Hand-over note after the visit to the guarding company.

They guard fenced yards, depots and winter sports venues, and want a wheeled security patrol robot that drives its rounds alone, stops at an event, takes visible and thermal pictures and calls the guards. They would take 200 a year and run them with their own staff.

What they need:
- Gates and vans: at most 800 mm long, 800 mm wide, and 1.6 m high when travelling. The tail lift and handling crew are planned for 90 kg.
- View: the cameras must get to at least 1.4 m above the ground, and rise by at least 250 mm on command to see over cars and snow banks. They must look all round, 25 degrees down and 50 degrees up.
- Ground: paving, gravel and packed snow at 5 km/h; ramps of 30 degrees up to 3 m long; kerbs of 100 mm; drains and gaps of 200 mm; water 100 mm deep. It must turn on the spot between parked cars without tearing up the surface, and stay put on a slope with the power off.
- Load: the chassis must carry 200 kg on level ground, because they plan other superstructures on it later.
- Weather: outdoors all year, cleaned with a hose, IPX6.
- Supply: 25.6 V, to suit their chargers. A technician must be able to change the battery in the yard without lifting the machine.
- Safety: a passer-by must be able to stop it with one blow of the hand, and nothing that moves up or down may trap a hand with force.

Our own shop does general machine building: cutting, forming, welding, machining, coating, printing and assembly. Regular suppliers cover castings, forgings, plastics, rubber, gears, springs, electronics and wiring.

**Design reasoning**

**What the ground asks**

I start with the 200 mm gap, because it decides the wheels. A wheel that sinks only 25 mm into it needs a radius of (100² + 25²) / 50 = 212 mm. Two such wheels in line are 850 mm long, and I have 800. So I take small wheels and more of them: six, 165 mm across, on axles 250 mm apart. One axle at a time hangs over the gap while the other two carry. The weak moment is an end axle over the gap, since the mass sits near the middle axle. A tube skid at the tail and the bumper at the nose, 69 and 123 mm beyond the end axles, catch the robot for part of the way.

For loads I use 99 kg, which is what my parts list adds up to with wiring, not the 90 kg I was asked for. That gives 99 × 9.81 / 6 = 162 N per wheel, and 489 N with 200 kg on the deck.

The robot has to turn on the spot. Skid steering would drag the four end wheels sideways at 250 mm from the middle. Laden, at a friction of 0.8, that is 4 × 391 N × 0.25 m = 391 N m. Six wheels at half the 570 mm track would each need 19 N m for it, and they would scrape the paving. So every wheel steers.

**Six equal corners**

A chain or shaft to a wheel that steers 95 degrees each way and also springs is awkward to seal. I put the motor in the hub instead: an outer-rotor direct drive of 7 N m, 18 N m at peak, with an 18 N m power-off brake beside it. On 30 degrees the robot needs 99 × 9.81 × 0.5 × 0.0825 / 6 = 6.7 N m per wheel. With rolling drag and uneven wheel loads that passes 7 N m, so the ramp is climbed on peak torque, which the sealed hub allows for 10 s. Top speed is 1,160 degrees/s, or 1.67 m/s.

The kingpin stands over the middle of the tyre, so bumps don't steer the wheel. Turning at standstill takes about 489 N × 0.8 × 50 mm / 4 = 4.9 N m. A worm gear motor of 1.8 N m through an 18:72 spur pair gives 7.2 N m at 45 degrees/s. The kingpin is hollow with a 13 mm bore, and the wheel's leads climb through it, so steering only twists them.

The steering arm is one-sided, 64 mm wide with a 12 mm leg, so that one nut holds the wheel's axle. A side force of 391 N at the ground and the 489 N wheel load put 89 N m into the top of the leg. Over 64 × 12² / 6 mm³ that is 58 MPa, against a yield of 240 MPa for 6061-T6; kerb shocks and fatigue are still to be worked out.

For the suspension I compare a double wishbone with a single arm across the robot. The wishbone keeps the tyre upright but doubles the six arms and their pivots. I take the single arm and accept that the tyre leans, and scrubs 31 mm sideways over the full 38 mm of bump. The spring has 30 N/mm and acts at 125 mm from the pivot against 160 mm for the wheel. By my estimate 200 kg uses three fifths of the bump. A soft helper spring keeps the main spring seated through the 23 mm of droop.

At 1,200 corners a year, swing arms and steering arms are sawn from their own extrusions and then machined. Gears are hobbed and case-hardened, and the caps over the steering motors are injection-moulded in ASA. The steering housings are milled from block, because nearly every face is a seat.

**Mast and head**

A fixed mast can't rise on command, so there is a lift. A belt would need a brake. A Tr16 x 4 screw has a lead angle of about 5 degrees and holds by friction. Its motor gives 0.9 N m × 2π / 4 mm = 1,400 N, or roughly 400 N at 30% efficiency, and moves 20 mm/s. The mast is a 50 mm square tube on two size 15 rails. It only rests on its nut, which can sink 30 mm from under it, so over those 30 mm a hand below it feels the mast's own 80 N and two light springs, not the motor.

The pan axis reuses the steering kingpin, bearings and gears upside down, so kingpin, gear and pinion are made 1,400 times a year. A 0.7 N m planetary motor gives 2.8 N m through the same 1:4 pair, and a slip ring allows endless turning. Tilt has a self-locking worm motor of 3.5 N m. A 3 kg head with its centre 60 mm off the axis needs 1.8 N m.

**A dry hull under a wet mast**

The hull is 2 mm mild steel, folded in two halves with a flat keel and sloping sides, and welded in a jig. The pivot eyes are reamed in line after welding. The keel is 145 mm up, so 100 mm of water stays below it, and at full bump 7 mm still remain. The deck is 4 mm aluminium on a foam gasket squeezed from 3 to 2 mm against solid spacers.

The mast's lead must follow 300 mm of travel. It hangs in a U inside a drained steel trunk from deck to keel, so rain that runs down the lead drains out at the keel.

The 42 Ah battery lies low on runners behind a rear door. Six wheels at 9 A and about 7 A for the rest make 61 A, or 91 A at peak torque with 14 A per wheel, against a 100 A breaker. The stop button sits on the rear hood, 764 mm up. Each of its two contacts drops a contactor and cuts the brake coils on every corner board, so that the brakes grip, while cameras and radio stay alive.

The hood is vacuum-formed, because it is large and only 200 are needed. Waist, neck covers and head shells are injection-moulded for their inner fits, which means several tools for small runs. Lidar, depth camera, sonars, computer, router, lamps and cameras are bought.

**Building and servicing**

The welded hull gets its sonars, power tray, battery and corner boards first. The corners follow as modules that lack only their caps, each on one pivot pin and one damper, then the deck with the lift drive, spine, chest, mast and head. The hood closes last. To change the battery, a technician takes off six door screws and two terminal nuts, pulls two plugs, and slides the pack out.

**Where it stands against the note**

- Length and width: met. 721 by 660 mm with the wheels straight, under 770 mm wide with wheels crosswise and arms fully up.
- Travelling height: met, 1,413 mm over the aerial.
- Mass: missed, about 99 kg against 90. For lifting, the 10.5 kg battery must come out: 99 − 10.5 = 88.5 kg, to be weighed; the brakes then grip, so the crew must carry the robot by bumper and skid. Will the buyer accept that? If not, hull and steering housings must lose 9 kg.
- View: met. The lowest camera reaches 1,538 mm, the stroke is 300 mm, pan is endless, tilt is 30 degrees down and 60 up.
- Speed: met on paving, 6 km/h; gravel and packed snow are to be tested.
- Ramp: missed on packed snow, which gives a friction of about 0.2 where tan 30° = 0.58 is needed; can the buyer keep ramps clear? Else to be tested. 3 m in 10 s needs 0.3 m/s throughout. The mast must be lowered on slopes over 25 degrees. So the computer drives only while the lower limit switch sees the mast's sled, and raises the mast only at rest and where the router's inertial unit shows a gentler slope.
- Kerb: missed on slippery ground, else to be tested. I expect it to work at about 0.5 m/s on dry ground, and to fail at a crawl or on slippery ground. Question to the buyer: can ramps be laid at all kerbs on the rounds, since rain and ice make them slippery as well as snow?
- Gap: to be tested, at 1 m/s or 10 degrees askew. Slow and square on, an end axle can drop in, so the computer must avoid that.
- Water: keel height met; the hub seals are to be tested.
- Turning on the spot: met, all wheels steer, and the end ones need 41 of their 95 degrees.
- Holding on a slope: the brakes' 18 N m against 6.7 N m is enough; tyre grip on 30 degrees is missed on packed snow, like the ramp, and else to be tested. Against tipping, the centre of mass must prove to lie below 250 / tan 30° = 433 mm.
- 200 kg: the springs carry it; deck and hull are to be worked out, then tested. There is no rack yet, so a superstructure must use the screws of deck and spine.
- IPX6: missed as a whole. Hubs and head are sealed and to be tested, but the hood's fan filters and the torso's panels only shed rain, and the hull is open to the hood through the deck's hatch. The fans and their openings must go, once the hood's heat is worked out, and the devices in torso and neck must be jet-proof themselves, plugs included.
- Outdoors all year: not shown. The battery has a heater, but the other devices' frost limits and the hood's summer heat must be checked.
- 25.6 V and battery change: met, the 174 mm wide pack passes a 178 mm doorway. The chargers' current is to be asked, as the charge port has a 15 A fuse.
- Stop button: provided for as described, to be tested.
- Trapped hand: missed. Going down, the nut gives way for 30 mm, or 1.5 s; no sensor reports it, and after that the motor pulls the mast down. Going up, the motor pushes with 400 N, and with 700 N at its peak. Between nut and mast, a sprung seat with a switch for each direction must stop and reverse the lift; its springs have to be worked out.

**A lift that still pinches, a hood that still leaks**

None of the changes above is in the model that follows. The lift's switches and the jet-proofing hold up its release.

design.py (build123d, millimetres) builds the pieces and their assembly, and ends with product, the parts list, where each made piece names the folder of its shop programs. Its other words: bodies: what moves as one, the first standing still; joins: how the copies of a body hold; joints: a tree, each at 0 in the pose drawn; stops: copies that meet at the end of a range; loops: pins that close a linkage; couples: gears, screws, belts and cables; rolls: how it runs on the floor; springs: their two ends; order: each copy with the way it comes from, and how far; show: about six seconds of the product at work; along: threaded on before the wire is fixed; carries: the load of its use; yearly: how many are made in a year; spec: the ratings, loads, sizes and flows of such a product; drives: what moves each axis; tools: tool points with their payload; harnesses: wires and cables with their ends, holds and runs, cut to length. Part 1 of 5:

FILE: design.py
"""Six-wheel patrol robot: every wheel is driven, steered and sprung; a mast lifts a pan-and-tilt camera head. It drives toward -y."""

import functools
from math import acos, asin, atan, cos, degrees, hypot, pi, radians, sin, sqrt, tan

from build123d import *


SHELL_WALL, DRAFT = 3, 1.5  # moulded covers
SEAT_FIT, PLUG_FIT = 0.02, 0.08  # interference of N7 bearing seats and of ribbed tube plugs
HUB_FIT = 0.03  # the hubs run warm: the seats of their C3 bearings stay tight to 90 C
GASKET_T, GASKET_GAP, SPACER = 3, 2, (5.3, 10)  # closed-cell foam, squeezed by a third down to solid spacers

# Running gear
TRACK, AXLE_PITCH = 570, 250
TYRE_D, TYRE_W, TREAD_BLOCKS = 165, 50, 24
RIM_R, RIM_HALF, RIM_LIP = 63, 21, 66
HUB_RING_D, HUB_RING_PCD = 72, 56
MAGNET_R, AIR_GAP_R, IRON = 56, 50, (-11, 15)  # outer-rotor hub motor
COVER_PCD, COVER_SCREWS = 119, 4
AXLE_D, AXLE_SEAT, AXLE_FLATS, AXLE_BORE, AXLE_END = 15, 20, 13, 8, -63.5
KEY, KEY_L, KEY_AT, KEY_FLOOR, KEY_ROOF = 6, 16, 1, 6.5, 12.8  # DIN 6885 A, shared by stator and brake
COVER_RING, COVER_GROOVE = (109, 1.5), (109.7, -19, 2)  # O-ring squeezed by 23%; diameter, start and width of its groove
LEAD_BUSH = (6.5, AXLE_BORE, 5)
WHEEL_BEARING, WHEEL_BEARINGS_AT = (15, 21.4, 35, 11), (-30, 11)  # 6202: bore, inner ring, outside, width
LEAD_WINDOW = -13.5  # where the motor's leads enter the axle
BRAKE_D, BRAKE_LEAD = 74, (-22, 16)  # its leads pass a hole in the stator's web
LEG = (-50, -38)  # faces of the steering arm's leg from the middle of the tyre
FORK_W, CROWN = 64, (-12, 2)
LEAD_GROOVE = 9

# Steering; heights count from the kingpin's flange face
KING_Z = 184
KING_D, KING_BORE, KING_FLAT, KING_L = 20, 13, 8.7, 68.5
KING_FLANGE, KING_PCD, SEAL_LAND = 48, 37, 25
KING_BEARING, KING_BEARINGS_AT = (20, 27, 42, 12), (19, 39)  # 7004 AC back to back: their lines of contact meet the axis 34 apart
MODULE, GEAR_TEETH, PINION_TEETH, BACKLASH = 0.8, 72, 18, 0.08
GEAR_HUB, GEAR_FACE, NUT_SEAT, PINION_W = 51, (58, 66), 61, 10
GEAR_PLAY, NUT_ROOM = 0.1, 40  # in the hardened bores; for the socket of a KM4 nut
GEAR_CENTRES = MODULE * (GEAR_TEETH + PINION_TEETH) / 2
PINION_ANGLE, READER_R = -75, 24
STEER, STOP_R, STOP_ANGLE, STOP_PIN = 95, 36, 145, (6, 16)  # a pin in the steering arm runs between two in the housing
PINION_AT = (GEAR_CENTRES * cos(radians(PINION_ANGLE)), GEAR_CENTRES * sin(radians(PINION_ANGLE)))
HOUSING_X, HOUSING_HALF, HOUSING_Z, HOUSING_R = (-80, 35.5), 60, (11, 70), 14
GEAR_ROOM_Z, HOUSING_FLOOR, PLATE_THREAD, STUD_THREAD = 55, 15, 12, 20
FACE_SLOT = (-35, 26, 44, 10, 2.5)  # x, z, length, height, depth
PLATE_T, CAP_H, CAP_WALL, CAP_DRAFT = 3, 50.5, 2.5, 2
MOTOR_FACE = HOUSING_Z[1] + PLATE_T
CAP_Z = MOTOR_FACE + GASKET_GAP
CAP_FLANGE, FLANGE_HALF, CAP_EAR = 9, 48, (12, 28)  # a flange outboard, two ears inboard
CAP_SCREWS = [(x, side * y) for x, y in ((HOUSING_X[1] + CAP_FLANGE / 2, 42), (HOUSING_X[0] - CAP_FLANGE / 2, 22)) for side in (-1, 1)]  # outside the gasket
PLATE_SCREWS, PLATE_DOWELS, PLATE_DOWEL = [(-67, -12), (-68, 42), (12, 48)], [(-70, -42), (24, 49)], (4, 10)
TIE_SEAT = 49  # one motor screw comes up through the housing, and holds the plate's fourth corner
LEAD_BLOCK_T, LEAD_Z, HULL_ENTRY_Z, SLIT = 8, 88, 430, 0.5  # way of the corner's harness
WORM_MOTOR = dict(box=(58, 40, 33), end=18, can=(31.5, 42), pitch=(48, 30), screw=4)
LIFT_MOTOR = dict(box=(66, 56, 50), end=30, can=(48, 72), pitch=(46, 42), screw=4)
MOTOR_SOCKET, LIFT_SOCKET, PH_SOCKET = (-31, -9), -15, (6, 4.7)  # JST PH, two pins
SHAFT_D, SHAFT_FLAT, SHAFT_OUT, MOTOR_PILOT = 8, 3, 15, 13  # D shaft and pilot of all gear motors

# Suspension
PIVOT = (125, 160)  # x, z
ARM_W, ARM_BOSS, PIN_D, BUSH_D = 70, 30, 12, 14
ARM_SCREW_Y, ARM_SCREW_Z, ARM_SCREW_X = 22, 58, -72
BRACKET_IN, BRACKET_T = ARM_W / 2 + 1.3, 3
SWING = (-9, 12.5)  # 23 of droop and 38 of bump at the wheel, so that the other wheels keep their grip at a step of 100
DAMPER_L, DAMPER_Y, DAMPER_D, EYE_W, EYE_D = 130, -79, 22, 10, 8
HULL_EYE, STUD_Z, POST_D, POST_L = (161, 280), 60, 22, 42
ARM_EYE = (HULL_EYE[0] + sqrt(DAMPER_L**2 - (HULL_EYE[1] - KING_Z - STUD_Z) ** 2), KING_Z + STUD_Z)
STUD_X = ARM_EYE[0] - TRACK / 2
SPRING_D, SPRING_WIRE, SPRING_SEATS, SPRING_FREE, SPRING_COILS = 33, 4.5, (35, 114), 83.5, 6  # 30 N/mm: 200 kg use three fifths of the bump
HELPER_WIRE, HELPER_SEATS, HELPER_FREE, HELPER_COILS, HELPER_TRAVEL = 2.5, (19, 33), 33, 2, 16  # 7 N/mm in series: it opens in droop and keeps the main spring seated
PRELOAD_RING = (DAMPER_D, 34, 3)  # two, locked against each other

# Hull
HULL_T, HULL_X, HULL_Y, HULL_TOP = 2, 150, 298, 456
KEEL_X, KEEL_Z, VEE = 92, 145, 65
CHINE_Z = KEEL_Z + (HULL_X - KEEL_X) * tan(radians(VEE))
NOSE = -HULL_Y - HULL_T
RIM_X, DECK_SCREW_X, DECK_SCREW_YS, END_SCREW_Y = 174, 165, (-270, -90, 90, 270), 287
DECK_T, DECK_HALF, DECK_REAR = 4, (183, 222), 332
DECK_Z, FASCIA_Y = HULL_TOP + GASKET_GAP + DECK_T, NOSE - GASKET_GAP
HAND_HOLE, HAND_HOLE_Z, DRAIN_X, DRAIN_Y = (110, 170), 335, 45, -287
TRUNK, TRUNK_X, TRUNK_ENTRY = (120, 40, 1.5), 29, (76, 415)  # a drained shaft from deck to keel, in which the mast's harness hangs
LIFT_ENTRY, CHEST_ENTRY = (72, -135), (-74, -104)  # grommets in the deck
POST_RIB_T, POST_RIB_Z = 4, (225, 306)
HATCH, LIP = (118, 10, 289), (108, 34)  # half width, from, to; its front edge is folded down as a beam
DOORWAY, DOOR, DOOR_T = (89, 148, 356), (115, 136, 370), 3  # half width, bottom, top: the battery slides out at the rear
DOOR_SCREWS = [(x, z) for x in (-107, 107) for z in (152, 253, 354)]
DOOR_BUFFER, DOOR_BUFFER_AT = (25, 30), (68, 230)  # squeezed by 2 against the battery
SKID_L, SKID_AT, SKID_STAY_X = 370, (319, 118), 70  # catches the tail at a gap, which is crossed at 1 m/s or 10 degrees askew; the robot is lifted by it and the bumper
PANEL_T, PANEL_L, PANEL_H, PANEL_DROP = 1.5, 590, 107, 10
PANEL_SCREWS = [(u, -8) for u in (-270, 0, 270)]
BUMPER_D, BUMPER_L, BUMPER_AT, STAY_X, STAY_T = 30, 652, (-373, 132), 100, 5
GUARD_D, GUARD_X, GUARD_Z = 25, 157, (309, 494)
SONAR_AT, FLANK_SONAR, SONAR_TAIL = (186, 354), (-125, 308), 14
REAR_SONAR = (85, 430)
LAMP_ENTRY = (-283, 418)
LAMP_W, LAMP_H, LAMP_X, LAMP_Z, LAMP_BRACKET_T = 76, 72, 178, 542, 3
COLUMN_HALF, COLUMN_FLANGE, COLUMN_FRONT, COLUMN_Z = 66, 86, -340, (150, 461.5)
COLUMN_SCREWS = [(x, z) for x in (-78, 78) for z in (200, 425)]
BATTERY, BATTERY_Y = (174, 260, 160), 144
BATTERY_PAD, BATTERY_PAD_AT = (30, 200), (62, -20)
RUNNER, RUNNER_AT, PACK_DATA = (12, 276, 3), (72, 156), (-25, 110)
BULKHEAD_GAP, TRAY_Z, TRAY_T, TRAY_SEAT, NUT_IN = BATTERY[1] / 2, 315, 2, 115, HULL_Y - END_SCREW_Y
TRAY_SCREWS = [(x, y) for x in (-102, 102) for y in (-BULKHEAD_GAP - HULL_T - NUT_IN, 118)]
TERMINALS = [(50, 110), (-50, 110)]  # plus, minus
CONTACTORS, FUSE_BOX_Y = [(32, 20), (-32, 20)], -75
CONTACTOR_STUD, CONTACTOR_H, FUSE_BOX_H, LINK_T, LUG = 11, 53, 33, 2, 1  # a ring terminal lies under each terminal nut
SHUNT, SHUNT_Z, SHUNT_SCREWS = (130, 56, 30), 195, [(u, v) for u in (-55, 55) for v in (-20, 20)]  # on the front wall, which cools it
BREAKER_AT, CHARGER_AT = (10, 400), (-50, 410)
CORNER_BOARD, CORNER_BOARD_Z, CORNER_HOLES = (88, 80), 362, [(u, v) for u in (-39, 39) for v in (-35, 35)]
CORNER_PEGS = [(-36.2, 7.5), (-23.8, 7.5), (-8, 33), (8, 33)]  # for the Mega-Fit headers
BOARD_T, BOARD_GAP = 1.6, 6

# Rear hood and what it covers
HOOD_FOOT, HOOD_ROOF = (0, 316, 181, 201), (130, 300, 153)  # front, rear, half widths
HOOD_TOP, HOOD_WALL, HOOD_FLANGE, HOOD_R = 730, 2, 13, 30
HOOD_Z, HOOD_SCREW_YS = DECK_Z + GASKET_GAP, (50, 160, 270)
FAN_AT, FAN, FAN_PITCH = (135, 545), 80, 71.5
STOP_AT, STOP_PLATE = (0, 225), (240, 110, 10, (0, 215))
HOOD_BEAD = (-62, 125, -70, -50, 2)  # along each flank, from the fan: front, rear, foot, ridge, height
SHELF, SHELF_SCREWS = (150, 105, 292), [(x, y) for x in (-138, 138) for y in (115, 268)]
COMB_PITCH, COMB_DROP = 16, 24  # slots for cable ties
COMPUTER, COMPUTER_AT = (116, 110, 50), (-70, 222)
ROUTER, ROUTER_AT = (80, 34, 75), (64, 262)
MAIN_BOARD, MAIN_BOARD_AT, MAIN_HOLES = (130, 110), (65, 178), [(u, v) for u in (-60, 60) for v in (-50, 50)]

# Torso
CHEST_HALF, CHEST_Y, CHEST_Z, CHEST_T, CHEST_SKIRT = 97, (-310, -13), (680, 865), 3, 30
SCREEN, SCREEN_Z, CARD_SLOT_Z = (160, 120), 786, 704
SCREEN_SCREWS = [(x, SCREEN_Z + z) for x in (-60, 60) for z in (-66, 66)]
FRONT_SCREWS = [(-294, 710), (-294, 820), (-294, 845)]
SPINE_HALF, SPINE_Y, SPINE_TOP, SPINE_T = CHEST_HALF - CHEST_T, (-215, -24), 858.5, 4
SPINE_FEET = [(x, y) for x in (-112, 112) for y in (-195, -125, -55)]
CHEST_SCREWS, WAIST_TABS = [(-60, 700), (-60, 820), (-60, 845), (-196, 845)], [(-203, 490), (-203, 650)]
WAIST_SCREWS, WAIST_FLANGE = [(side * x, z) for side in (-1, 1) for x, z in ((99, 520), (105, 671))], (104, 112)
WAIST = [(462, 69, -340), (500, 70, -337), (520, 78, -335), (570, 118, -330), (585, 118, -330), (655, 98, -324), (679.5, 96, -312)]  # z, half width, front
LIDAR_AT, DEPTH_CAMERA, DEPTH_Z, DEPTH_BACK = (-292, 576), (150, 24, 26), 640, -301
LIDAR_SLOT, LIDAR_EYE = (160, 13), LIDAR_AT[1] + 25.5
BOX, BOX_X, BOX_BACK, BOX_Z, BOX_WALL = (170, 275, 80), 232, -220, 717.5, 4
BOX_HATCH, BOX_SCREWS = (80, 140), [(u, v) for u in (-54, 54) for v in (-85, 85)]
BOX_ARM_W, BOX_ARM_T, BOX_ARM_SCREWS = 48, 6, [(-190, BOX_Z), (-145, BOX_Z)]
SPEAKER, SPEAKER_AT = (94, 56, 116), (100, -62)
SPEAKER_SCREWS, SPEAKER_LEAD = [(-26, -18), (-26, 18)], (-26, 0)

# Lift
LIFT = (-165, 135)
MAST, MAST_WALL, MAST_Y, MAST_Z = 50, 3, -91, (635, 1025)
RAIL_X, RAIL_Z, RAIL_L, RAIL_PITCH, CARRIAGE_Z = 42, 464, 380, 60, 668
RAIL_HOLES = [RAIL_L / 2 + RAIL_PITCH * k for k in range(-3, 4)]
RAIL_Y = SPINE_Y[1] - SPINE_T
RAIL_SEAT, CARRIAGE_H, CARRIAGE_THREAD, CARRIAGE_HOLES = 9.7, 28, 5, [(u, v) for u in (-13, 13) for v in (-13, 13)]  # size 15 rail
SLED, SLED_TOP = (124, 65, 10), 700
MAST_BOLTS = [(x, z) for x in (-16, 16) for z in (648, 672)]
SCREW_Y, SCREW_D, SCREW_LEAD, SCREW_TOP, NUT_PCD = -165, 16, 4, 850, 33
SCREW_BEARING, SCREW_SEAL, LIFT_BLOCK, PILOT_WALL = (12, 18.4, 32, 10), (SCREW_D, 24, 4), (84, 60, 25), 2.5  # 6201
NUT_GUIDE, NUT_FLANGE, NUT_SPRING = (5, 50), 10, dict(wire=0.6, outer=7.5, active_coils=12, free_length=52)  # the mast only rests on its nut, which can sink 30 from under it
LIFT_BLOCK_SCREWS = [(x, y) for x in (-35, 35) for y in (-10, 10)]
PLUG_T = 6
PLUG_ZS = (MAST_Z[0], MAST_Z[1] - PLUG_T)
LIMIT_X, LIMIT_ZS = 73, (480, 828)  # they sense the sled over the last 12 of its travel, where the lift creeps

# Neck: z, half width, front, back, corner radius
SLEEVE, SLEEVE_TOP, RIB_PITCH, RIB_DEPTH = (92, 92, 14), 1022, 46, 3
SLEEVE_SEAL = 16  # soft oiled felt, squeezed by an eighth
NECK = [(1022, 46, -137, -45, 14), (1034, 44, -130, -46, 16), (1060, 46, -100, 8, 24), (1105, 49, -76, 48, 26), (1145, 49, -54, 78, 26), (1180, 47, -46, 90, 30),
        (1208, 44, -66, 66, 30), (1232, 48, -92, 44, 36), (1246, 57, -105, 24, 52), (1270, 58, -112, 20, 50), (1288, 58, -122, 20, 46), (1300, 55, -114, 14, 46), (1308, 50, -100, 6, 46)]
NECK_GROOVES = (1048, 1084, 1122, 1160, 1198)
NECK_SCREWS = [(-46, 1069), (0, 1140), (-20, 1220)]
NECK_POSTS, NECK_POST_L = [(-96, 1286), (-4, 1286)], 80
CHEEK_T, CHEEK_FOOT = 8, 950

# Head; its sizes count from the tilt axis
PAN_Y, PAN_Z, TILT_Z, PAN_POSE, TILT = -44, 1320, 1376, -15, (-60, 30)
PAN_R, PAN_COLLAR, PAN_DECK_T, PAN_SCREWS = 52, 52, 4, [(x, y) for x in (-39, 39) for y in (-29, 29)]
PAN_FACE, PAN_RIM, COLLAR_HOLE = MOTOR_FACE, MOTOR_FACE - PAN_DECK_T, PAN_COLLAR + 4
PAN_MOTOR_D, PAN_MOTOR_PCD, SLIP_EARS = 32, 25, [(-16, 0), (16, 0)]
HEAD = [(-105, 62, -20, 114, 28), (-75, 72, -26, 126, 34), (-20, 76, -28, 137, 40), (32, 74, -28, 139, 42)]  # y, half width, bottom, top, corner radius
HEAD_BACK = [HEAD[-1], (55, 70, -20, 136, 42), (71, 61, -2, 127, 42), (85, 42, 26, 106, 30)]
HEAD_BEAD = [(49, 69, -20, 136, 42), (53, 72, -22.5, 138.5, 43), (56, 71.5, -21.5, 137.5, 43), (59, 66, -14, 132, 42)]
CHIN_R, CHIN_HALF = 44, 50
HEAD_HATCH = (42, 48, 10, (27, 20))  # behind the visor; the head's feed is plugged through it
VISOR, VISOR_Z, VISOR_Y = (114, 124, 24, 3), 47, HEAD[0][0] + 2
VISOR_SEAT = (VISOR[0] + 0.6, VISOR[1] + 0.6, VISOR[2] + 0.3, (0, VISOR_Z))
YOKE_IN, YOKE_T, YOKE_W, TRUNNION_PCD = 51, 4, 50, 26
TILT_SEAL, IDLE_BORE, FEED_D, FEED_SLOT = (17, 25, 3), 11, 3.6, (7, -41)  # the feed runs along a slot in the yoke and in through the idle trunnion
TILT_BEARING, CARRIER_X, CARRIER_Y = (15, 17.9, 24, 5), (34, 46), (-45, 42)  # 6802
CARRIER_FRONT_ZS, CARRIER_REAR_ZS = (0, 96), (40, 98)
SHELL_SCREWS = [(-38.5, 70), (35, 70)]
CAMERAS = {"Zoom": (-25, 70, 42, 32), "Thermal": (27, 70, 36, 26), "Night": (-16, 27, 36, 20)}  # x, z, body, lens
HEAD_BOARD, HEAD_BOARD_Z = (122, 70), 69
SIDE_LAMP, SIDE_LAMP_AT, SIDE_LAMP_X = (56, 22), (-62, 24), 66
LAMP_LEAD = (-43, 27)
BEACON_D, BEACON_AT, BEACON_X = 40, (60, 26), 74
AERIAL_D, AERIAL_H, AERIAL_HOLE, AERIAL_AT = 20, 62, 12.4, (0, 140)


# Features that the pieces are built from

ADD, CUT, KEEP = Mode.ADD, Mode.SUBTRACT, Mode.INTERSECT
FRONT, SIDE = Plane.XZ, Plane.YZ  # heights on FRONT count toward -y
CENTRE, SIDES, SLOPE = [(0, 0)], (1, -1), tan(radians(DRAFT))


def circle_of(pcd, count, start=0):
    return [(pcd / 2 * cos(radians(start + 360 * k / count)), pcd / 2 * sin(radians(start + 360 * k / count))) for k in range(count)]


def both_sides(half):
    return [*half, *[(-p[0], *p[1:]) for p in reversed(half)]]


def outline(points):
    """A sketch through corners (u, v) or (u, v, radius)."""
    if sum(a[0] * b[1] - b[0] * a[1] for a, b in zip(points, [*points[1:], points[0]])) < 0:
        points = points[::-1]
    with BuildSketch(mode=Mode.PRIVATE) as sketch:
        Polygon(*[p[:2] for p in points], align=None)
        for u, v, radius in (p for p in points if len(p) == 3):
            fillet(sketch.vertices().sort_by_distance((u, v, 0))[0], radius)
    return sketch.sketch


def oblong(width, height, radius=0, at=(0, 0)):
    with BuildSketch(mode=Mode.PRIVATE) as sketch:
        with Locations(at):
            if not radius:
                Rectangle(width, height)
            elif 2 * radius >= min(width, height):
                SlotOverall(max(width, height), min(width, height), rotation=90 * (height > width))
            else:
                RectangleRounded(width, height, radius)
    return sketch.sketch


def flatted(d, flat, sides=(1,)):
    """A circle with a flat toward +x, or toward both sides."""
    with BuildSketch(mode=Mode.PRIVATE) as sketch:
        Circle(d / 2)
        with Locations(*[(side * (flat + d / 2), 0) for side in sides]):
            Rectangle(d, d, mode=CUT)
    return sketch.sketch


def strip(points, t, radius=None):
    """Section of a folded sheet that lies to the left of the line through points."""
    radius, line = radius or t, [Vector(*p) for p in points]
    ways = [(b - a).normalized() for a, b in zip(line, line[1:])]
    near, far = [], []
    for point, before, after in zip(line, [ways[0], *ways], [*ways, ways[-1]]):
        other = point + Vector(0, 0, 1).cross(before + after) * (t / (1 + before.dot(after)))
        turn = before.cross(after).Z
        radii = [[radius + t], [radius]] if turn > 1e-6 else [[radius], [radius + t]] if turn < -1e-6 else [[], []]
        near.append((point.X, point.Y, *radii[0]))
        far.append((other.X, other.Y, *radii[1]))
    return outline(near + far[::-1])


def spur(teeth):
    """Involute teeth of 20 degrees, the first one on +x."""
    pitch = MODULE * teeth / 2
    base, root, tip = pitch * cos(radians(20)), pitch - 1.25 * MODULE, pitch + MODULE
    involute = lambda r: tan(acos(min(base / r, 1))) - acos(min(base / r, 1))
    half = lambda r: (pi * MODULE / 2 - BACKLASH) / (2 * pitch) + involute(pitch) - involute(r)
    spot = lambda k, side, r: (r * cos(2 * pi * k / teeth + side * half(r)), r * sin(2 * pi * k / teeth + side * half(r)))
    foot = max(base, root)
    with BuildSketch(mode=Mode.PRIVATE) as sketch:
        edges = []
        for k in range(teeth):
            for side in (-1, 1):
                edges.append(Edge.make_three_point_arc(*[spot(k, side, r) for r in (foot, (foot + tip) / 2, tip)]))
                if foot > root:
                    edges.append(Edge.make_line(spot(k, side, root), spot(k, side, foot)))
            edges += [Edge.make_line(spot(k, -1, tip), spot(k, 1, tip)), Edge.make_line(spot(k, 1, root), spot(k + 1, -1, root))]
        add(Face(Wire.combine(edges)[0]))
    return sketch.sketch


def pad(sketch, start, end, on=Plane.XY, mode=ADD):
    extrude(on.offset(start) * sketch, amount=end - start, dir=on.z_dir, mode=mode)


def drafted(sketch, start, end, on=Plane.XY, mode=ADD):
    """A boss that narrows from start to end, or a recess that widens."""
    plane = on.offset(start)
    extrude(plane * sketch, amount=abs(end - start), dir=plane.z_dir * (1 if end > start else -1), taper=-DRAFT if mode == CUT else DRAFT, mode=mode)


def cones(d, start, end, places=CENTRE, on=Plane.XY, mode=ADD):
    """Round bosses that are d across at their top, or wells that are d across at their floor."""
    wide = d / 2 + (end - start) * SLOPE
    with Locations(*[on * Pos(u, v, (start + end) / 2) for u, v in places]):
        Cone(*((d / 2, wide) if mode == CUT else (wide, d / 2)), end - start, mode=mode)


def block(xs, ys, zs, radius=0, on=Plane.XY, mode=ADD):
    pad(oblong(abs(xs[1] - xs[0]), abs(ys[1] - ys[0]), radius, (sum(xs) / 2, sum(ys) / 2)), *zs, on, mode)


def bosses(d, start, end, places=CENTRE, on=Plane.XY, mode=ADD):
    with BuildSketch(mode=Mode.PRIVATE) as sketch:
        with Locations(*places):
            Circle(d / 2)
    pad(sketch.sketch, start, end, on, mode)


def holes(d, start, end, places=CENTRE, on=Plane.XY):
    bosses(d, start, end, places, on, CUT)


PITCH = {3: 0.5, 4: 0.7, 5: 0.8, 6: 1, 8: 1.25}


def tapped(d, start, end, places=CENTRE, on=Plane.XY):
    """Blind threads, drilled three pitches deeper."""
    holes(d, start, end, places, on)
    holes(d - PITCH[d], start, end + 3 * PITCH[d] * (1 if end > start else -1), places, on)


UNDER_PIN = 1


def reamed(d, start, end, places):
    """Blind holes for pressed pins, drilled a little deeper."""
    holes(d, start, end, places)
    holes(d - 0.2, start, end + UNDER_PIN * (1 if end > start else -1), places)


def countersinks(d, places, on):
    """Seats for ISO 10642 heads in the face that on lies in."""
    with Locations(*[on * Pos(u, v, -0.35 * d) for u, v in places]):
        Cone(0.42 * d, 1.12 * d, 0.7 * d, mode=CUT)


def hexagon(flats, start, end, mode=ADD):
    pad(outline(circle_of(flats / cos(pi / 6), 6)), start, end, mode=mode)


def chamfered(profile):
    """Corners (r, z) of a profile whose points may carry a chamfer: (r, z, size)."""
    points = []
    for before, (r, z, *size), after in zip([profile[-1], *profile], profile, [*profile[1:], profile[0]]):
        toward = lambda p: tuple(a + (b - a) * size[0] / hypot(p[0] - r, p[1] - z) for a, b in zip((r, z), p))
        points += [toward(before), toward(after)] if size else [(r, z)]
    return points


def turned(profile, mode=ADD):
    revolve(FRONT * outline(chamfered(profile)), Axis.Z, mode=mode)


def flange_plane(a, b, t, angle, on=Plane.XY, radius=None):
    """Underside of the flange that is folded up by angle, to that radius or one of t, from the edge a to b of a sheet lying to its right; and the axis of that bend."""
    start, end, radius = on.from_local_coords(a), on.from_local_coords(b), radius or t
    axis = Axis(start + on.z_dir * (t + radius if angle > 0 else -radius), end - start)
    swing = lambda v: v.rotate(Axis((0, 0, 0), axis.direction), angle)
    return Plane(axis.position + swing(start - axis.position), axis.direction, swing(on.z_dir)), axis


def fold(a, b, t, angle, length, on=Plane.XY, corner=3, radius=None):
    """Adds that bend and a flange of the given flat length; gives the flange's plane."""
    plane, axis = flange_plane(a, b, t, angle, on, radius)
    start, end = on.from_local_coords(a), on.from_local_coords(b)
    edge = Face(Wire.make_polygon([start, end, end + on.z_dir * t, start + on.z_dir * t]))
    revolve(edge, axis if angle > 0 else axis.reverse(), abs(angle))
    width = (end - start).length
    pad(outline([(0, 0), (width, 0), (width, length, corner), (0, length, corner)]), 0, t, plane)
    return plane


def skin(sections, ruled=True):
    return Solid.make_loft([section.face().outer_wire() for section in sections], ruled)


# Standard parts


@functools.cache
def make_screw(name):
    standard, size = name.split(" M")
    d, length = map(int, size.split("x"))
    tip = [(0, -length), (d / 2, -length, 0.12 * d)]
    with BuildPart() as screw:
        if standard == "ISO4762":
            head, top = {3: 5.5, 4: 7, 5: 8.5, 6: 10, 8: 13}[d] / 2, d
            turned([*tip, (d / 2, 0), (head, 0), (head, top, 0.1 * d), (0, top)])
        elif standard == "ISO7380":
            head, top = {3: 5.7, 4: 7.6, 5: 9.5, 6: 10.5, 8: 14}[d] / 2, 0.55 * d
            turned([*tip, (d / 2, 0), (head, 0), (head, 0.15 * top), (0.9 * head, 0.4 * top), (0.45 * head, top), (0, top)])
        elif standard == "ISO4026":
            top = 0
            turned([*tip, (d / 2, 0), (0, 0)])
        else:
            top = 0
            turned([*tip, (d / 2, -0.62 * d), (1.12 * d, 0), (0, 0)])
        hexagon({"ISO4762": 0.8, "ISO4026": 0.5}.get(standard, 0.62) * d, top - 0.35 * d, top, CUT)
    return screw.part


def make_ring(bore, outside, width):
    with BuildPart() as ring:
        bosses(outside, 0, width)
        holes(bore, 0, width)
    return ring.part


def make_inner_ring(bore, ring, outside, width):
    with BuildPart() as inner:
        turned([(bore / 2, 0, 0.4), (ring / 2, 0), (ring / 2, width), (bore / 2, width, 0.4)])
    return inner.part


def make_outer_ring(bore, ring, outside, width):
    with BuildPart() as outer:
        turned([(ring / 2 + 0.05, 0), (outside / 2, 0, 0.4), (outside / 2, width, 0.4), (ring / 2 + 0.05, width)])
    return outer.part


def make_lip_seal(shaft, outside, width):
    lip, case = shaft / 2, outside / 2
    with BuildPart() as seal:
        turned([(lip + 0.6, 0), (case, 0), (case, width, 0.4), (case - 1.5, width), (case - 1.5, 1.5), (lip + 2, 1.5), (lip + 2, width - 1), (lip, width - 1), (lip, width - 2)])
    return seal.part


def make_nut(d, flats, height):
    with BuildPart() as nut:
        hexagon(flats, 0, height)
        turned([(d / 2, 0), (0.58 * flats, 0, 0.08 * flats), (0.58 * flats, height, 0.08 * flats), (d / 2, height)], KEEP)
    return nut.part


def make_lock_nut(d, flats, height):
    with BuildPart() as nut:
        hexagon(flats, 0, 0.8 * d)
        bosses(flats - 0.8, 0, height)
        holes(d, 0, height)
    return nut.part


def make_o_ring(bore, cord):
    with BuildPart() as ring:
        turned([((bore + cord) / 2 + r, z) for r, z in circle_of(cord / cos(pi / 8), 8, 22.5)])
    return ring.part


def make_standoff():
    with BuildPart() as standoff:
        bosses(4.2, 0, 8)  # its hexagon head sinks into the sheet
        holes(3, 4, 8)
    return standoff.part


def make_slotted_nut(d, outside, height):
    with BuildPart() as nut:
        turned([(d / 2, 0), (outside / 2, 0, 0.5), (outside / 2, height, 0.5), (d / 2, height)])
        with PolarLocations(outside / 2, 4, 45):
            Box(3, 4, 3 * height, mode=CUT)
    return nut.part


CLINCH = {4: (5.4, 7.9, 2), 5: (6.4, 8.7, 2), 6: (8.7, 11, 4)}  # hole, body, height


def make_clinch_nut(d):
    hole, body, height = CLINCH[d]
    with BuildPart() as nut:
        turned([(d / 2, -0.9), (hole / 2, -0.9), (hole / 2, 0), (body / 2, 0), (body / 2, height), (d / 2, height)])
    return nut.part


def make_insert(d, length):
    with BuildPart() as insert:
        bosses(d + 1, -length, 0)
        holes(d, -length, 0)
    return insert.part


def make_hex_post(d, flats, length):
    with BuildPart() as post:
        hexagon(flats, 0, length)
        for start in (0, length - 3 * d):
            holes(d, start, start + 3 * d)
    return post.part


def make_dowel(d, length):
    with BuildPart() as dowel:
        turned([(0, 0), (d / 2, 0, 0.1 * d), (d / 2, length, 0.1 * d), (0, length)])
    return dowel.part


def make_shoulder_screw(d, length):
    with BuildPart() as screw:
        turned([(0, -7), (2, -7, 0.5), (2, 0), (d / 2, 0), (d / 2, length), (4.5, length), (4.5, length + 4, 0.4), (0, length + 4)])
        hexagon(2.5, length + 2, length + 4, CUT)
    return screw.part


def make_e_clip(groove, outside, t):
    with BuildPart() as clip:
        bosses(outside, 0, t)
        holes(groove, 0, t)
        pad(outline([(0, -0.4 * groove), (outside, -0.5 * groove), (outside, 0.5 * groove), (0, 0.4 * groove)]), 0, t, mode=CUT)
    return clip.part


def make_bush():
    with BuildPart() as bush:
        turned([(PIN_D / 2 + 0.02, -14), (BUSH_D / 2, -14, 0.4), (BUSH_D / 2, 0), (10, 0), (10, 1), (PIN_D / 2 + 0.02, 1)])
    return bush.part


def make_grommet(hole, bore, wall):
    lip = hole / 2 + 1.2
    with BuildPart() as grommet:
        turned([(bore / 2, -2), (lip, -2, 1), (lip, 0), (hole / 2, 0), (hole / 2, wall), (lip, wall), (lip, wall + 2, 1), (bore / 2, wall + 2)])
    return grommet.part


def make_buffer(d, height):
    with BuildPart() as buffer:
        turned([(0, 0), (d / 2, 0), (d / 2, -height, 0.8), (0, -height)])
    return buffer.part


SHAFT_ROOM = [(0, -26), (7, -26), (7, -6), (SHAFT_D / 2 + 0.05, -6), (SHAFT_D / 2 + 0.05, 2), (0, 2)]


def motor_holes(box, end, pitch, **_):
    return [(end - box[0] / 2 + u * pitch[0] / 2, v * pitch[1] / 2) for u in (-1, 1) for v in (-1, 1)]


def make_worm_motor(box, end, can, pitch, screw):
    """The mounting face lies on z = 0 and the motor toward -x."""
    with BuildPart() as motor:
        block((end - box[0], end), (-box[1] / 2, box[1] / 2), (-box[2], 0), 3)
        bosses(can[0], end - box[0] - can[1], end - box[0], [(0, -box[2] / 2)], SIDE)
        bosses(MOTOR_PILOT - 0.03, 0, 2)
        turned(SHAFT_ROOM, CUT)
        holes(screw, -8, 0, motor_holes(box, end, pitch))
    return motor.part


def make_motor_shaft(out=SHAFT_OUT):
    with BuildPart() as shaft:
        turned([(0, -25.95), (6.95, -25.95), (6.95, -6.05), (SHAFT_D / 2, -6.05), (SHAFT_D / 2, out, 0.4), (0, out)])
        block((SHAFT_FLAT, SHAFT_D), (-4, 4), (2, out), mode=CUT)
    return shaft.part


# Wheel: the axis is z, outboard is +z


def make_tyre():
    r, half = TYRE_D / 2, TYRE_W / 2
    with BuildPart() as tyre:
        side = [(RIM_R, RIM_HALF), (RIM_LIP + 0.5, RIM_HALF), (RIM_LIP + 1, half), (r, half - 0.5, 14)]
        revolve(FRONT * outline([*side, *[(p[0], -p[1], *p[2:]) for p in reversed(side)]]), Axis.Z)
        for way in (-1, 1):  # staggered grooves in both shoulders
            with BuildSketch(Plane.XY.offset(6 * way)):
                with PolarLocations(r + 0.5, TREAD_BLOCKS, way * 90 / TREAD_BLOCKS):
                    Circle(3.5)
            extrude(amount=half * way, mode=CUT)
    return tyre.part


WHEEL_SEAT = (WHEEL_BEARING[2] - HUB_FIT) / 2
HUB_SHELL = [(0, 26), (14, 26, 1), (14, 24), (RIM_LIP, 24, 1), (RIM_LIP, RIM_HALF), (RIM_R, RIM_HALF), (RIM_R, -RIM_HALF, 0.5), (MAGNET_R, -RIM_HALF, 0.5), (MAGNET_R, IRON[1]),
             (MAGNET_R - 3, IRON[1]), (MAGNET_R - 3, 20), (22, 20), (22, 11), (WHEEL_SEAT, 11, 0.5), (WHEEL_SEAT, 22), (14.5, 22), (14.5, 22.6), (0, 22.6)]
HUB_COVER = [(15, -36, 0.5), (21, -36, 1), (22, -25), (RIM_LIP, -25, 1), (RIM_LIP, -RIM_HALF), (MAGNET_R - 0.06, -RIM_HALF), (MAGNET_R - 0.06, -15, 0.5),
             (MAGNET_R - 4.5, -15, 0.5), (MAGNET_R - 4.5, -19), (WHEEL_SEAT, -19, 0.5), (WHEEL_SEAT, -30), (15, -30)]
AXLE = [(AXLE_BORE / 2, AXLE_END, 0.5), (7, AXLE_END, 1), (7, LEG[0] + 3), (AXLE_D / 2, LEG[0] + 3.5), (AXLE_D / 2, -19), (10.6, -19), (10.6, -9), (AXLE_SEAT / 2 - 0.025, -9), (AXLE_SEAT / 2 - 0.025, 10.8, 0.5), (AXLE_D / 2, 10.8),
        (AXLE_D / 2, 21.5, 0.5), (0, 21.5), (0, LEAD_WINDOW + 4), (AXLE_BORE / 2, LEAD_WINDOW + 4)]
SEAL_SLEEVE = [(7.53, LEG[1]), (10, LEG[1]), (10, -30, 0.6), (7.53, -30, 0.3)]


def make_hub_shell():
    with BuildPart() as shell:
        turned(HUB_SHELL)  # seat for a 6202 bearing
        tapped(3, -RIM_HALF, -RIM_HALF + 8, circle_of(COVER_PCD, COVER_SCREWS, 45))
        holes(4.5, 19, 25, circle_of(HUB_RING_PCD, 3))
    return shell.part


def make_hub_cover():
    with BuildPart() as cover:
        turned(HUB_COVER)  # seats for a 6202 bearing and a 20 x 30 x 5 seal
        groove(*COVER_GROOVE)
        holes(3.4, -26, -20, circle_of(COVER_PCD, COVER_SCREWS, 45))
    return cover.part


def make_hub_ring():
    """Spreads the load of the screws that hold the brake disc."""
    with BuildPart() as ring:
        bosses(HUB_RING_D, 0, 2)
        holes(29, 0, 2)
        holes(4.5, 0, 2, circle_of(HUB_RING_PCD, 3))
    return ring.part


def make_axle():
    with BuildPart() as axle:
        turned(AXLE)  # M14 x 1.5 at the inboard end
        for side in (-1, 1):
            block((side * AXLE_FLATS / 2, side * 10), (-8, 8), (AXLE_END, LEG[1] + 1), mode=CUT)
        holes(AXLE_BORE, -11, 0, [(0, LEAD_WINDOW)], SIDE)
        pad(key_plan(), KEY_FLOOR, KEY_ROOF, SIDE, CUT)
    return axle.part


def key_plan():
    return oblong(KEY, KEY_L, KEY / 2, (0, KEY_AT))


def make_key():
    with BuildPart() as key:
        pad(key_plan(), 0, KEY)
    return key.part


def make_seal_sleeve():
    with BuildPart() as sleeve:
        turned(SEAL_SLEEVE)
    return sleeve.part


def make_stator():
    iron = AIR_GAP_R - 0.5
    with BuildPart() as stator:
        turned([(10, -9), (38, -9), (38, IRON[0]), (40, IRON[0]), (40, IRON[0] - 4, 1.5), (47, IRON[0] - 4, 1.5), (47, IRON[0]), (iron, IRON[0]), (iron, IRON[1]), (47, IRON[1]),
                (47, IRON[1] + 4, 1.5), (40, IRON[1] + 4, 1.5), (40, IRON[1]), (38, IRON[1]), (38, -6), (16, -6), (16, 1), (10, 1)])
        block((0, KEY_ROOF), (-KEY / 2, KEY / 2), (-9, 1), mode=CUT)
        block((29, 37), (-6, 6), (-17, -9), 1)  # encoder reader
        holes(6, -9, -6, [BRAKE_LEAD])
    return stator.part


def make_brake():
    with BuildPart() as brake:
        turned([(10, 1), (17, 1), (17, -5), (BRAKE_D / 2, -5), (BRAKE_D / 2, 10.4), (10, 10.4)])
        block((0, KEY_ROOF), (-KEY / 2, KEY / 2), (1, 11), mode=CUT)
    return brake.part


def make_brake_disc():
    with BuildPart() as disc:
        turned([(23, 10.7), (BRAKE_D / 2, 10.7), (BRAKE_D / 2, 20), (23, 20)])
        holes(4, 12, 20, circle_of(HUB_RING_PCD, 3))
    return disc.part


# Steering: the kingpin's axis is z, outboard is +x

AXLE_Z = TYRE_D / 2 - KING_Z
KING_SEAT = (KING_BEARING[2] - SEAT_FIT) / 2
KINGPIN = [(KING_BORE / 2, 0, 2.5), (KING_FLANGE / 2 - 0.07, 0, 0.5), (KING_FLANGE / 2 - 0.07, 8, 0.5), (SEAL_LAND / 2, 8), (SEAL_LAND / 2, KING_BEARINGS_AT[0], 0.7), (KING_D / 2, KING_BEARINGS_AT[0]),
           (KING_D / 2, KING_L, 0.8), (KING_BORE / 2, KING_L, 1)]
KING_SEATS = [(KING_SEAT, HOUSING_Z[0], 0.6), (KING_SEAT, KING_BEARINGS_AT[0] + KING_BEARING[3]), (18, KING_BEARINGS_AT[0] + KING_BEARING[3]), (18, KING_BEARINGS_AT[1]),
              (KING_SEAT, KING_BEARINGS_AT[1]), (KING_SEAT, GEAR_ROOM_Z, 0.6)]  # two 7004 bearings and a 25 x 42 x 7 seal
GEAR_BLANK = [(8.5, GEAR_HUB), (13.2, GEAR_HUB), (13.2, GEAR_HUB + 1), (19.2, GEAR_FACE[0]), (MODULE * (GEAR_TEETH / 2 + 1), GEAR_FACE[0]), (MODULE * (GEAR_TEETH / 2 + 1), GEAR_FACE[1]),
              (NUT_ROOM / 2, GEAR_FACE[1], 0.3), (NUT_ROOM / 2, NUT_SEAT, 0.5), (8.5, NUT_SEAT)]
STEER_MOTOR_HOLES = [(PINION_AT[0] + u, PINION_AT[1] + v) for u, v in motor_holes(**WORM_MOTOR)]
TIE_SCREW = STEER_MOTOR_HOLES[2]
ARM_STOP = circle_of(2 * STOP_R, 1, STOP_ANGLE)
HOUSING_STOPS = [circle_of(2 * STOP_R, 1, STOP_ANGLE + side * (STEER + 2 * degrees(asin(STOP_PIN[0] / 2 / STOP_R))))[0] for side in SIDES]
READER_HOLES = [(-9, READER_R), (9, READER_R)]
FORK_SECTION = [(LEG[0], AXLE_Z - 22, 1), (LEG[1], AXLE_Z - 22, 1), (LEG[1], CROWN[0], 8), (28, CROWN[0], 2), (28, CROWN[1], 1), (LEG[0], CROWN[1], 16)]
GROOVE_PLAN = (66, LEAD_GROOVE, LEAD_GROOVE / 2, (-27.5, 0))
GEAR_ROOM = [(-63, -55, 9), (-16, -55, 6), (-16, -44.5, 3), (31.5, -44.5, 9), (31.5, 43, 9), (-16, 43, 3), (-16, 55, 6), (-63, 55, 9)]
DEEP_POCKET = (37, 110, 9, (-44.5, 0))
KING_SPACER = (KING_D + 0.1, 26, KING_BEARINGS_AT[1] - KING_BEARINGS_AT[0] - KING_BEARING[3])


def make_steering_arm():
    with BuildPart() as fork:
        pad(outline(FORK_SECTION), -FORK_W / 2, FORK_W / 2, FRONT)
        holes(KING_FLANGE, 0, CROWN[1])  # pilot for the kingpin
        pad(oblong(*GROOVE_PLAN), -LEAD_GROOVE, CROWN[1], mode=CUT)  # the wheel's leads lie in here
        holes(5.5, *CROWN, circle_of(KING_PCD, 4, 45))
        holes(STOP_PIN[0], *CROWN, ARM_STOP)
        pad(flatted(AXLE_D + 0.1, AXLE_FLATS / 2 + 0.05, (-1, 1)), *LEG, Plane((0, 0, AXLE_Z), (0, 0, 1), (1, 0, 0)), CUT)
    return fork.part


def make_lead_seal():
    """Grips the wheel's leads and shuts their groove under the kingpin; they slip in through its slit."""
    with BuildPart() as seal:
        pad(oblong(LEAD_GROOVE, LEAD_GROOVE), 0, PLUG_T)
        holes(5.6, 0, PLUG_T)
        block((-SLIT / 2, SLIT / 2), (0, LEAD_GROOVE), (0, PLUG_T), mode=CUT)
    return seal.part


def make_steering_motor():
    bare, half = make_worm_motor(**WORM_MOTOR), WORM_MOTOR["box"][1] / 2
    with BuildPart() as motor:
        add(bare)
        pad(oblong(*PH_SOCKET, at=MOTOR_SOCKET), half - 5, half, FRONT, CUT)
    return motor.part


def make_kingpin():
    with BuildPart() as pin:
        turned(KINGPIN)  # M20 x 1 at the top
        block((KING_FLAT, KING_D), (-8, 8), (GEAR_HUB - 0.5, KING_L), mode=CUT)
        holes(5, 0, 8, circle_of(KING_PCD, 4, 45))
    return pin.part


def make_kingpin_spacer():
    """Ground to the height of the housing's shoulder: the nut's force passes from inner ring to inner ring."""
    return make_ring(*KING_SPACER)


def make_gear():
    with BuildPart() as gear:
        turned([(min(p[0], 25), *p[1:]) for p in GEAR_BLANK])
        pad(spur(GEAR_TEETH) - Face(Wire.make_circle(24)), *GEAR_FACE)
        pad(flatted(KING_D + GEAR_PLAY, KING_FLAT + GEAR_PLAY / 2), GEAR_HUB, NUT_SEAT, mode=CUT)
    return gear.part


def make_pinion():
    with BuildPart() as pinion:
        pad(spur(PINION_TEETH), 0, PINION_W)
        pad(flatted(SHAFT_D + GEAR_PLAY, SHAFT_FLAT + GEAR_PLAY / 2), 0, PINION_W, mode=CUT)
    return pinion.part


def make_steering_housing():
    bottom, top = HOUSING_Z
    with BuildPart() as housing:
        block(HOUSING_X, (-HOUSING_HALF, HOUSING_HALF), HOUSING_Z, HOUSING_R)
        pad(outline(GEAR_ROOM), GEAR_ROOM_Z, top, mode=CUT)
        pad(oblong(*DEEP_POCKET), HOUSING_FLOOR, GEAR_ROOM_Z, mode=CUT)
        turned([(0, bottom), *chamfered([(30, bottom), *KING_SEATS, (30, GEAR_ROOM_Z)])[1:-1], (0, GEAR_ROOM_Z)], CUT)
        tapped(4, top, top - PLATE_THREAD, PLATE_SCREWS)
        holes(4.5, bottom, top, [TIE_SCREW])
        holes(8, bottom, TIE_SEAT, [TIE_SCREW])
        reamed(PLATE_DOWEL[0], top, top + PLATE_T - PLATE_DOWEL[1], PLATE_DOWELS)
        reamed(STOP_PIN[0], bottom, bottom + STOP_PIN[1] / 2, HOUSING_STOPS)
        tapped(6, bottom, bottom + 14, [(ARM_SCREW_X, y) for y in (-ARM_SCREW_Y, ARM_SCREW_Y)])
        holes(6, HOUSING_X[0], -60, [(y, ARM_SCREW_Z) for y in (-ARM_SCREW_Y, ARM_SCREW_Y)], SIDE)
        x, z, length, height, depth = FACE_SLOT
        for side in (-1, 1):  # one face takes the damper's stud and the other a plug, so one housing serves left and right
            holes(8, side * (HOUSING_HALF - STUD_THREAD), side * HOUSING_HALF, [(STUD_X, STUD_Z)], FRONT)
            pad(oblong(length, height, height / 2, (x, z)), side * (HOUSING_HALF - depth), side * HOUSING_HALF, FRONT, CUT)
    return housing.part


def cap_flanges(*ears):
    """The outboard flange, and inboard ears between these sides."""
    (inner, outer), length = HOUSING_X, 2 * CAP_FLANGE
    return [oblong(length, 2 * FLANGE_HALF, 4, (outer, 0)), *[oblong(length, abs(b - a), 4, (inner, (a + b) / 2)) for a, b in ears]]


def make_motor_plate():
    with BuildPart() as plate:
        for plan in (housing_plan(0), *cap_flanges((-CAP_EAR[1], CAP_EAR[1]))):
            pad(plan, 0, PLATE_T)
        holes(22, 0, PLATE_T)
        holes(MOTOR_PILOT, 0, PLATE_T, [PINION_AT])  # H7, reamed in one jig with the dowel holes
        holes(PLATE_DOWEL[0], 0, PLATE_T, PLATE_DOWELS)
        holes(9, 0, PLATE_T, [(0, READER_R)])
        holes(4.5, 0, PLATE_T, STEER_MOTOR_HOLES + PLATE_SCREWS)
        holes(3, 0, PLATE_T, READER_HOLES + CAP_SCREWS)
    return plate.part


def housing_plan(inset):
    return oblong(HOUSING_X[1] - HOUSING_X[0] - 2 * inset, 2 * (HOUSING_HALF - inset), HOUSING_R - inset, (sum(HOUSING_X) / 2, 0))


def lead_notch(grow):
    return outline(both_sides([(11 + grow, -GASKET_GAP), (9 + grow, 23 + grow, 7 + grow)]))


def make_lead_block():
    """Grips the corner's harness; the cap's notch wedges down over it and shuts its slit."""
    with BuildPart() as wedge:
        pad(lead_notch(0.5), 0, LEAD_BLOCK_T)
        holes(6, 0, LEAD_BLOCK_T, [(0, LEAD_Z - CAP_Z)])
        block((-SLIT / 2, SLIT / 2), (LEAD_Z - CAP_Z, CAP_H), (0, LEAD_BLOCK_T), mode=CUT)
    return wedge.part


def make_cap_gasket():
    with BuildPart() as gasket:
        pad(housing_plan(0), 0, GASKET_T)
        pad(housing_plan(4), 0, GASKET_T, mode=CUT)
        block((HOUSING_X[0] - 1, 0), (-11.5, 11.5), (0, GASKET_T), mode=CUT)
    return gasket.part


def cap_form(inset):
    """The cap's outside, or with an inset its inside."""
    with BuildPart() as form:
        extrude(housing_plan(inset), amount=CAP_H - inset, taper=CAP_DRAFT)
        fillet(form.edges().group_by(Axis.Z)[-1], 5 - inset)
    return form.part


def make_housing_cap():
    outside, inside = cap_form(0), cap_form(CAP_WALL)
    with BuildPart() as cap:
        add(outside)
        for flange in cap_flanges(*[[side * y for y in CAP_EAR] for side in SIDES]):
            drafted(flange, 0, CAP_WALL)
        cones(7, 0, GASKET_GAP, CAP_SCREWS, Plane((0, 0, 0), (1, 0, 0), (0, 0, -1)))  # feet, which set the gasket's squeeze
        add(inside, mode=CUT)
        pad(lead_notch(0), HOUSING_X[0], HOUSING_X[0] + 4, SIDE, CUT)
        holes(3.4, -GASKET_GAP, CAP_WALL, CAP_SCREWS)
    return cap.part


def make_encoder_reader():
    with BuildPart() as reader:
        block((-13, 13), (READER_R - 5, READER_R + 6), (0, 3), 2)
        block((-5, 5), (READER_R - 5, READER_R + 6), (3, 7), 1)
        bosses(8, -5, 0, [(0, READER_R)])
        pad(oblong(4.4, 5.3, at=(0, READER_R)), 3.5, 7, mode=CUT)  # JST GH, three pins
        holes(3.4, 0, 3, READER_HOLES)
    return reader.part


# Suspension

ARM_FACE, ARM_LIP = TRACK / 2 + HOUSING_X[0] - PIVOT[0], KING_Z + HOUSING_Z[0] - PIVOT[1]
CLIP_AT, CENTRE_HOLE = BRACKET_IN + BRACKET_T + 0.2, 1.5
PIVOT_PIN = [(0, -CLIP_AT - 4), (PIN_D / 2 - 0.02, -CLIP_AT - 4, 0.8), (PIN_D / 2 - 0.02, CLIP_AT + 4, 0.8), (CENTRE_HOLE, CLIP_AT + 4), (0, CLIP_AT + 4 - CENTRE_HOLE)]
JOURNAL = [(EYE_D / 2 - 0.03, 0), (EYE_D / 2 - 0.03, EYE_W + 3.5, 0.6), (0, EYE_W + 3.5)]
STUD_COLLAR = -DAMPER_Y - EYE_W / 2 - 0.1 - HOUSING_HALF
DAMPER_POST = [(0, -POST_L), (POST_D / 2, -POST_L), (POST_D / 2, 0, 1), *JOURNAL]
DAMPER_STUD = [(0, -STUD_COLLAR - 14), (4, -STUD_COLLAR - 14, 0.9), (4, -STUD_COLLAR), (8, -STUD_COLLAR, 0.3), (8, 0, 1), *JOURNAL]


def arm_section():
    with BuildSketch(mode=Mode.PRIVATE) as section:
        add(outline([(5, -8), (ARM_FACE - 10, 44, 3), (ARM_FACE - 10, ARM_LIP - 8, 4), (ARM_FACE + 16, ARM_LIP - 8, 1), (ARM_FACE + 16, ARM_LIP, 1), (ARM_FACE, ARM_LIP),
                     (ARM_FACE, 91, 1), (ARM_FACE - 10, 91, 3), (ARM_FACE - 10, 68, 10), (-7, 8)]))
        Circle(ARM_BOSS / 2)
    return section.sketch


def make_swing_arm():
    with BuildPart() as arm:
        pad(arm_section(), -ARM_W / 2, ARM_W / 2, FRONT)
        holes(BUSH_D, -ARM_W / 2, ARM_W / 2, on=FRONT)  # H7 for 12 x 14 flanged bushes
        holes(6.6, ARM_FACE - 10, ARM_FACE, [(y, KING_Z + ARM_SCREW_Z - PIVOT[1]) for y in (-ARM_SCREW_Y, ARM_SCREW_Y)], SIDE)
        holes(6.6, ARM_LIP - 8, ARM_LIP, [(TRACK / 2 + ARM_SCREW_X - PIVOT[0], y) for y in (-ARM_SCREW_Y, ARM_SCREW_Y)])
    return arm.part


VEE_WALL = Plane((KEEL_X, 0, KEEL_Z), (cos(radians(VEE)), 0, sin(radians(VEE))), (sin(radians(VEE)), 0, -cos(radians(VEE))))
BRACKET_EYE = VEE_WALL.to_local_coords(Vector(PIVOT[0], 0, PIVOT[1]))


def make_pivot_bracket():
    half, u, v = BRACKET_IN + BRACKET_T, BRACKET_EYE.X, BRACKET_EYE.Z
    with BuildPart() as bracket:
        pad(strip([(-half, v + 15), (-half, 0), (half, 0), (half, v + 15)], BRACKET_T), 8, 90, SIDE)
        pad(outline([(8, -1), (90, -1), (90, 20, 3), (u + 22, v + 15, 10), (8, v + 15, 12)]), -half, half, FRONT, KEEP)
        holes(PIN_D, -half, half, [(u, v)], FRONT)
        block((24, 74), (-18, 18), (0, BRACKET_T), 8, mode=CUT)
    return bracket.part


def groove(d, start, width):
    turned([(d / 2, start), (d, start), (d, start + width), (d / 2, start + width)], CUT)


def make_pivot_pin():
    with BuildPart() as pin:
        turned(PIVOT_PIN)
        for start in (CLIP_AT, -CLIP_AT - 1.2):
            groove(9, start, 1.2)  # DIN 6799 9
    return pin.part


def make_damper_post():
    with BuildPart() as post:
        turned(DAMPER_POST)
        groove(6, EYE_W + 0.2, 0.8)  # DIN 6799 6
    return post.part

def make_damper_stud():
    with BuildPart() as stud:
        turned(DAMPER_STUD)
        groove(6, EYE_W + 0.2, 0.8)  # DIN 6799 6
        groove(6.2, -STUD_COLLAR - 2.4, 2.4)  # relief of the M8 thread
        for side in (-1, 1):
            block((side * 7, side * 9), (-6, 6), (-STUD_COLLAR, 0), mode=CUT)
    return stud.part


def damper_length(swing):
    eye = Vector(ARM_EYE[0] - PIVOT[0], ARM_EYE[1] - PIVOT[1]).rotate(Axis.Z, swing)
    return hypot(eye.X + PIVOT[0] - HULL_EYE[0], eye.Y + PIVOT[1] - HULL_EYE[1])


REBOUND, BUMP = (damper_length(swing) - DAMPER_L for swing in SWING)


def damper_eye(z):
    """Its ball swivels 8 degrees each way, which takes up what the welded hull is out by."""
    bosses(20, -3, 3, [(0, z)], FRONT)
    bosses(12, -EYE_W / 2, EYE_W / 2, [(0, z)], FRONT)
    holes(EYE_D, -EYE_W, EYE_W, [(0, z)], FRONT)


def make_damper_body():
    with BuildPart() as body:
        turned([(0, 7), (4, 7), (4, 12), (DAMPER_D / 2, 12, 0.7), (DAMPER_D / 2, 74), (4.05, 74), (4.05, 68), (9, 68), (9, 14.5), (0, 14.5)])
        damper_eye(0)
    return body.part


def make_damper_rod():
    piston, buffer, seat = 68 - REBOUND, 74 - BUMP, SPRING_SEATS[1]
    with BuildPart() as rod:
        turned([(0, piston - 6), (8.95, piston - 6), (8.95, piston), (4, piston), (4, buffer), (11.5, buffer), (11.5, seat), (SPRING_D / 2, seat), (SPRING_D / 2, seat + 4, 2), (4, seat + 4), (4, DAMPER_L - 7), (0, DAMPER_L - 7)])
        damper_eye(DAMPER_L)
    return rod.part


COUPLER_BORE, SPRING_GUIDE, HELPER_GUIDE = DAMPER_D / 2 + 0.1, SPRING_D / 2 - SPRING_WIRE - 0.1, SPRING_D / 2 - HELPER_WIRE - 0.2
COUPLER = [(COUPLER_BORE, SPRING_SEATS[0] + 3), (SPRING_GUIDE, SPRING_SEATS[0] + 3, 0.3), (SPRING_GUIDE, SPRING_SEATS[0]), (SPRING_D / 2, SPRING_SEATS[0]),
           (SPRING_D / 2, HELPER_SEATS[1]), (HELPER_GUIDE, HELPER_SEATS[1]), (HELPER_GUIDE, HELPER_SEATS[0], 0.3), (COUPLER_BORE, HELPER_SEATS[0])]


def make_spring_coupler():
    """Slides on the damper between the two springs; from ride height on it stands on the preload ring."""
    with BuildPart() as coupler:
        turned(COUPLER)
    return coupler.part


# Hull; these pieces keep the robot's heights

DRAINS = [(DRAIN_X, DRAIN_Y), (DRAIN_X, MAST_Y)]  # for condensate; one lies in the trunk, for rain that runs down the mast
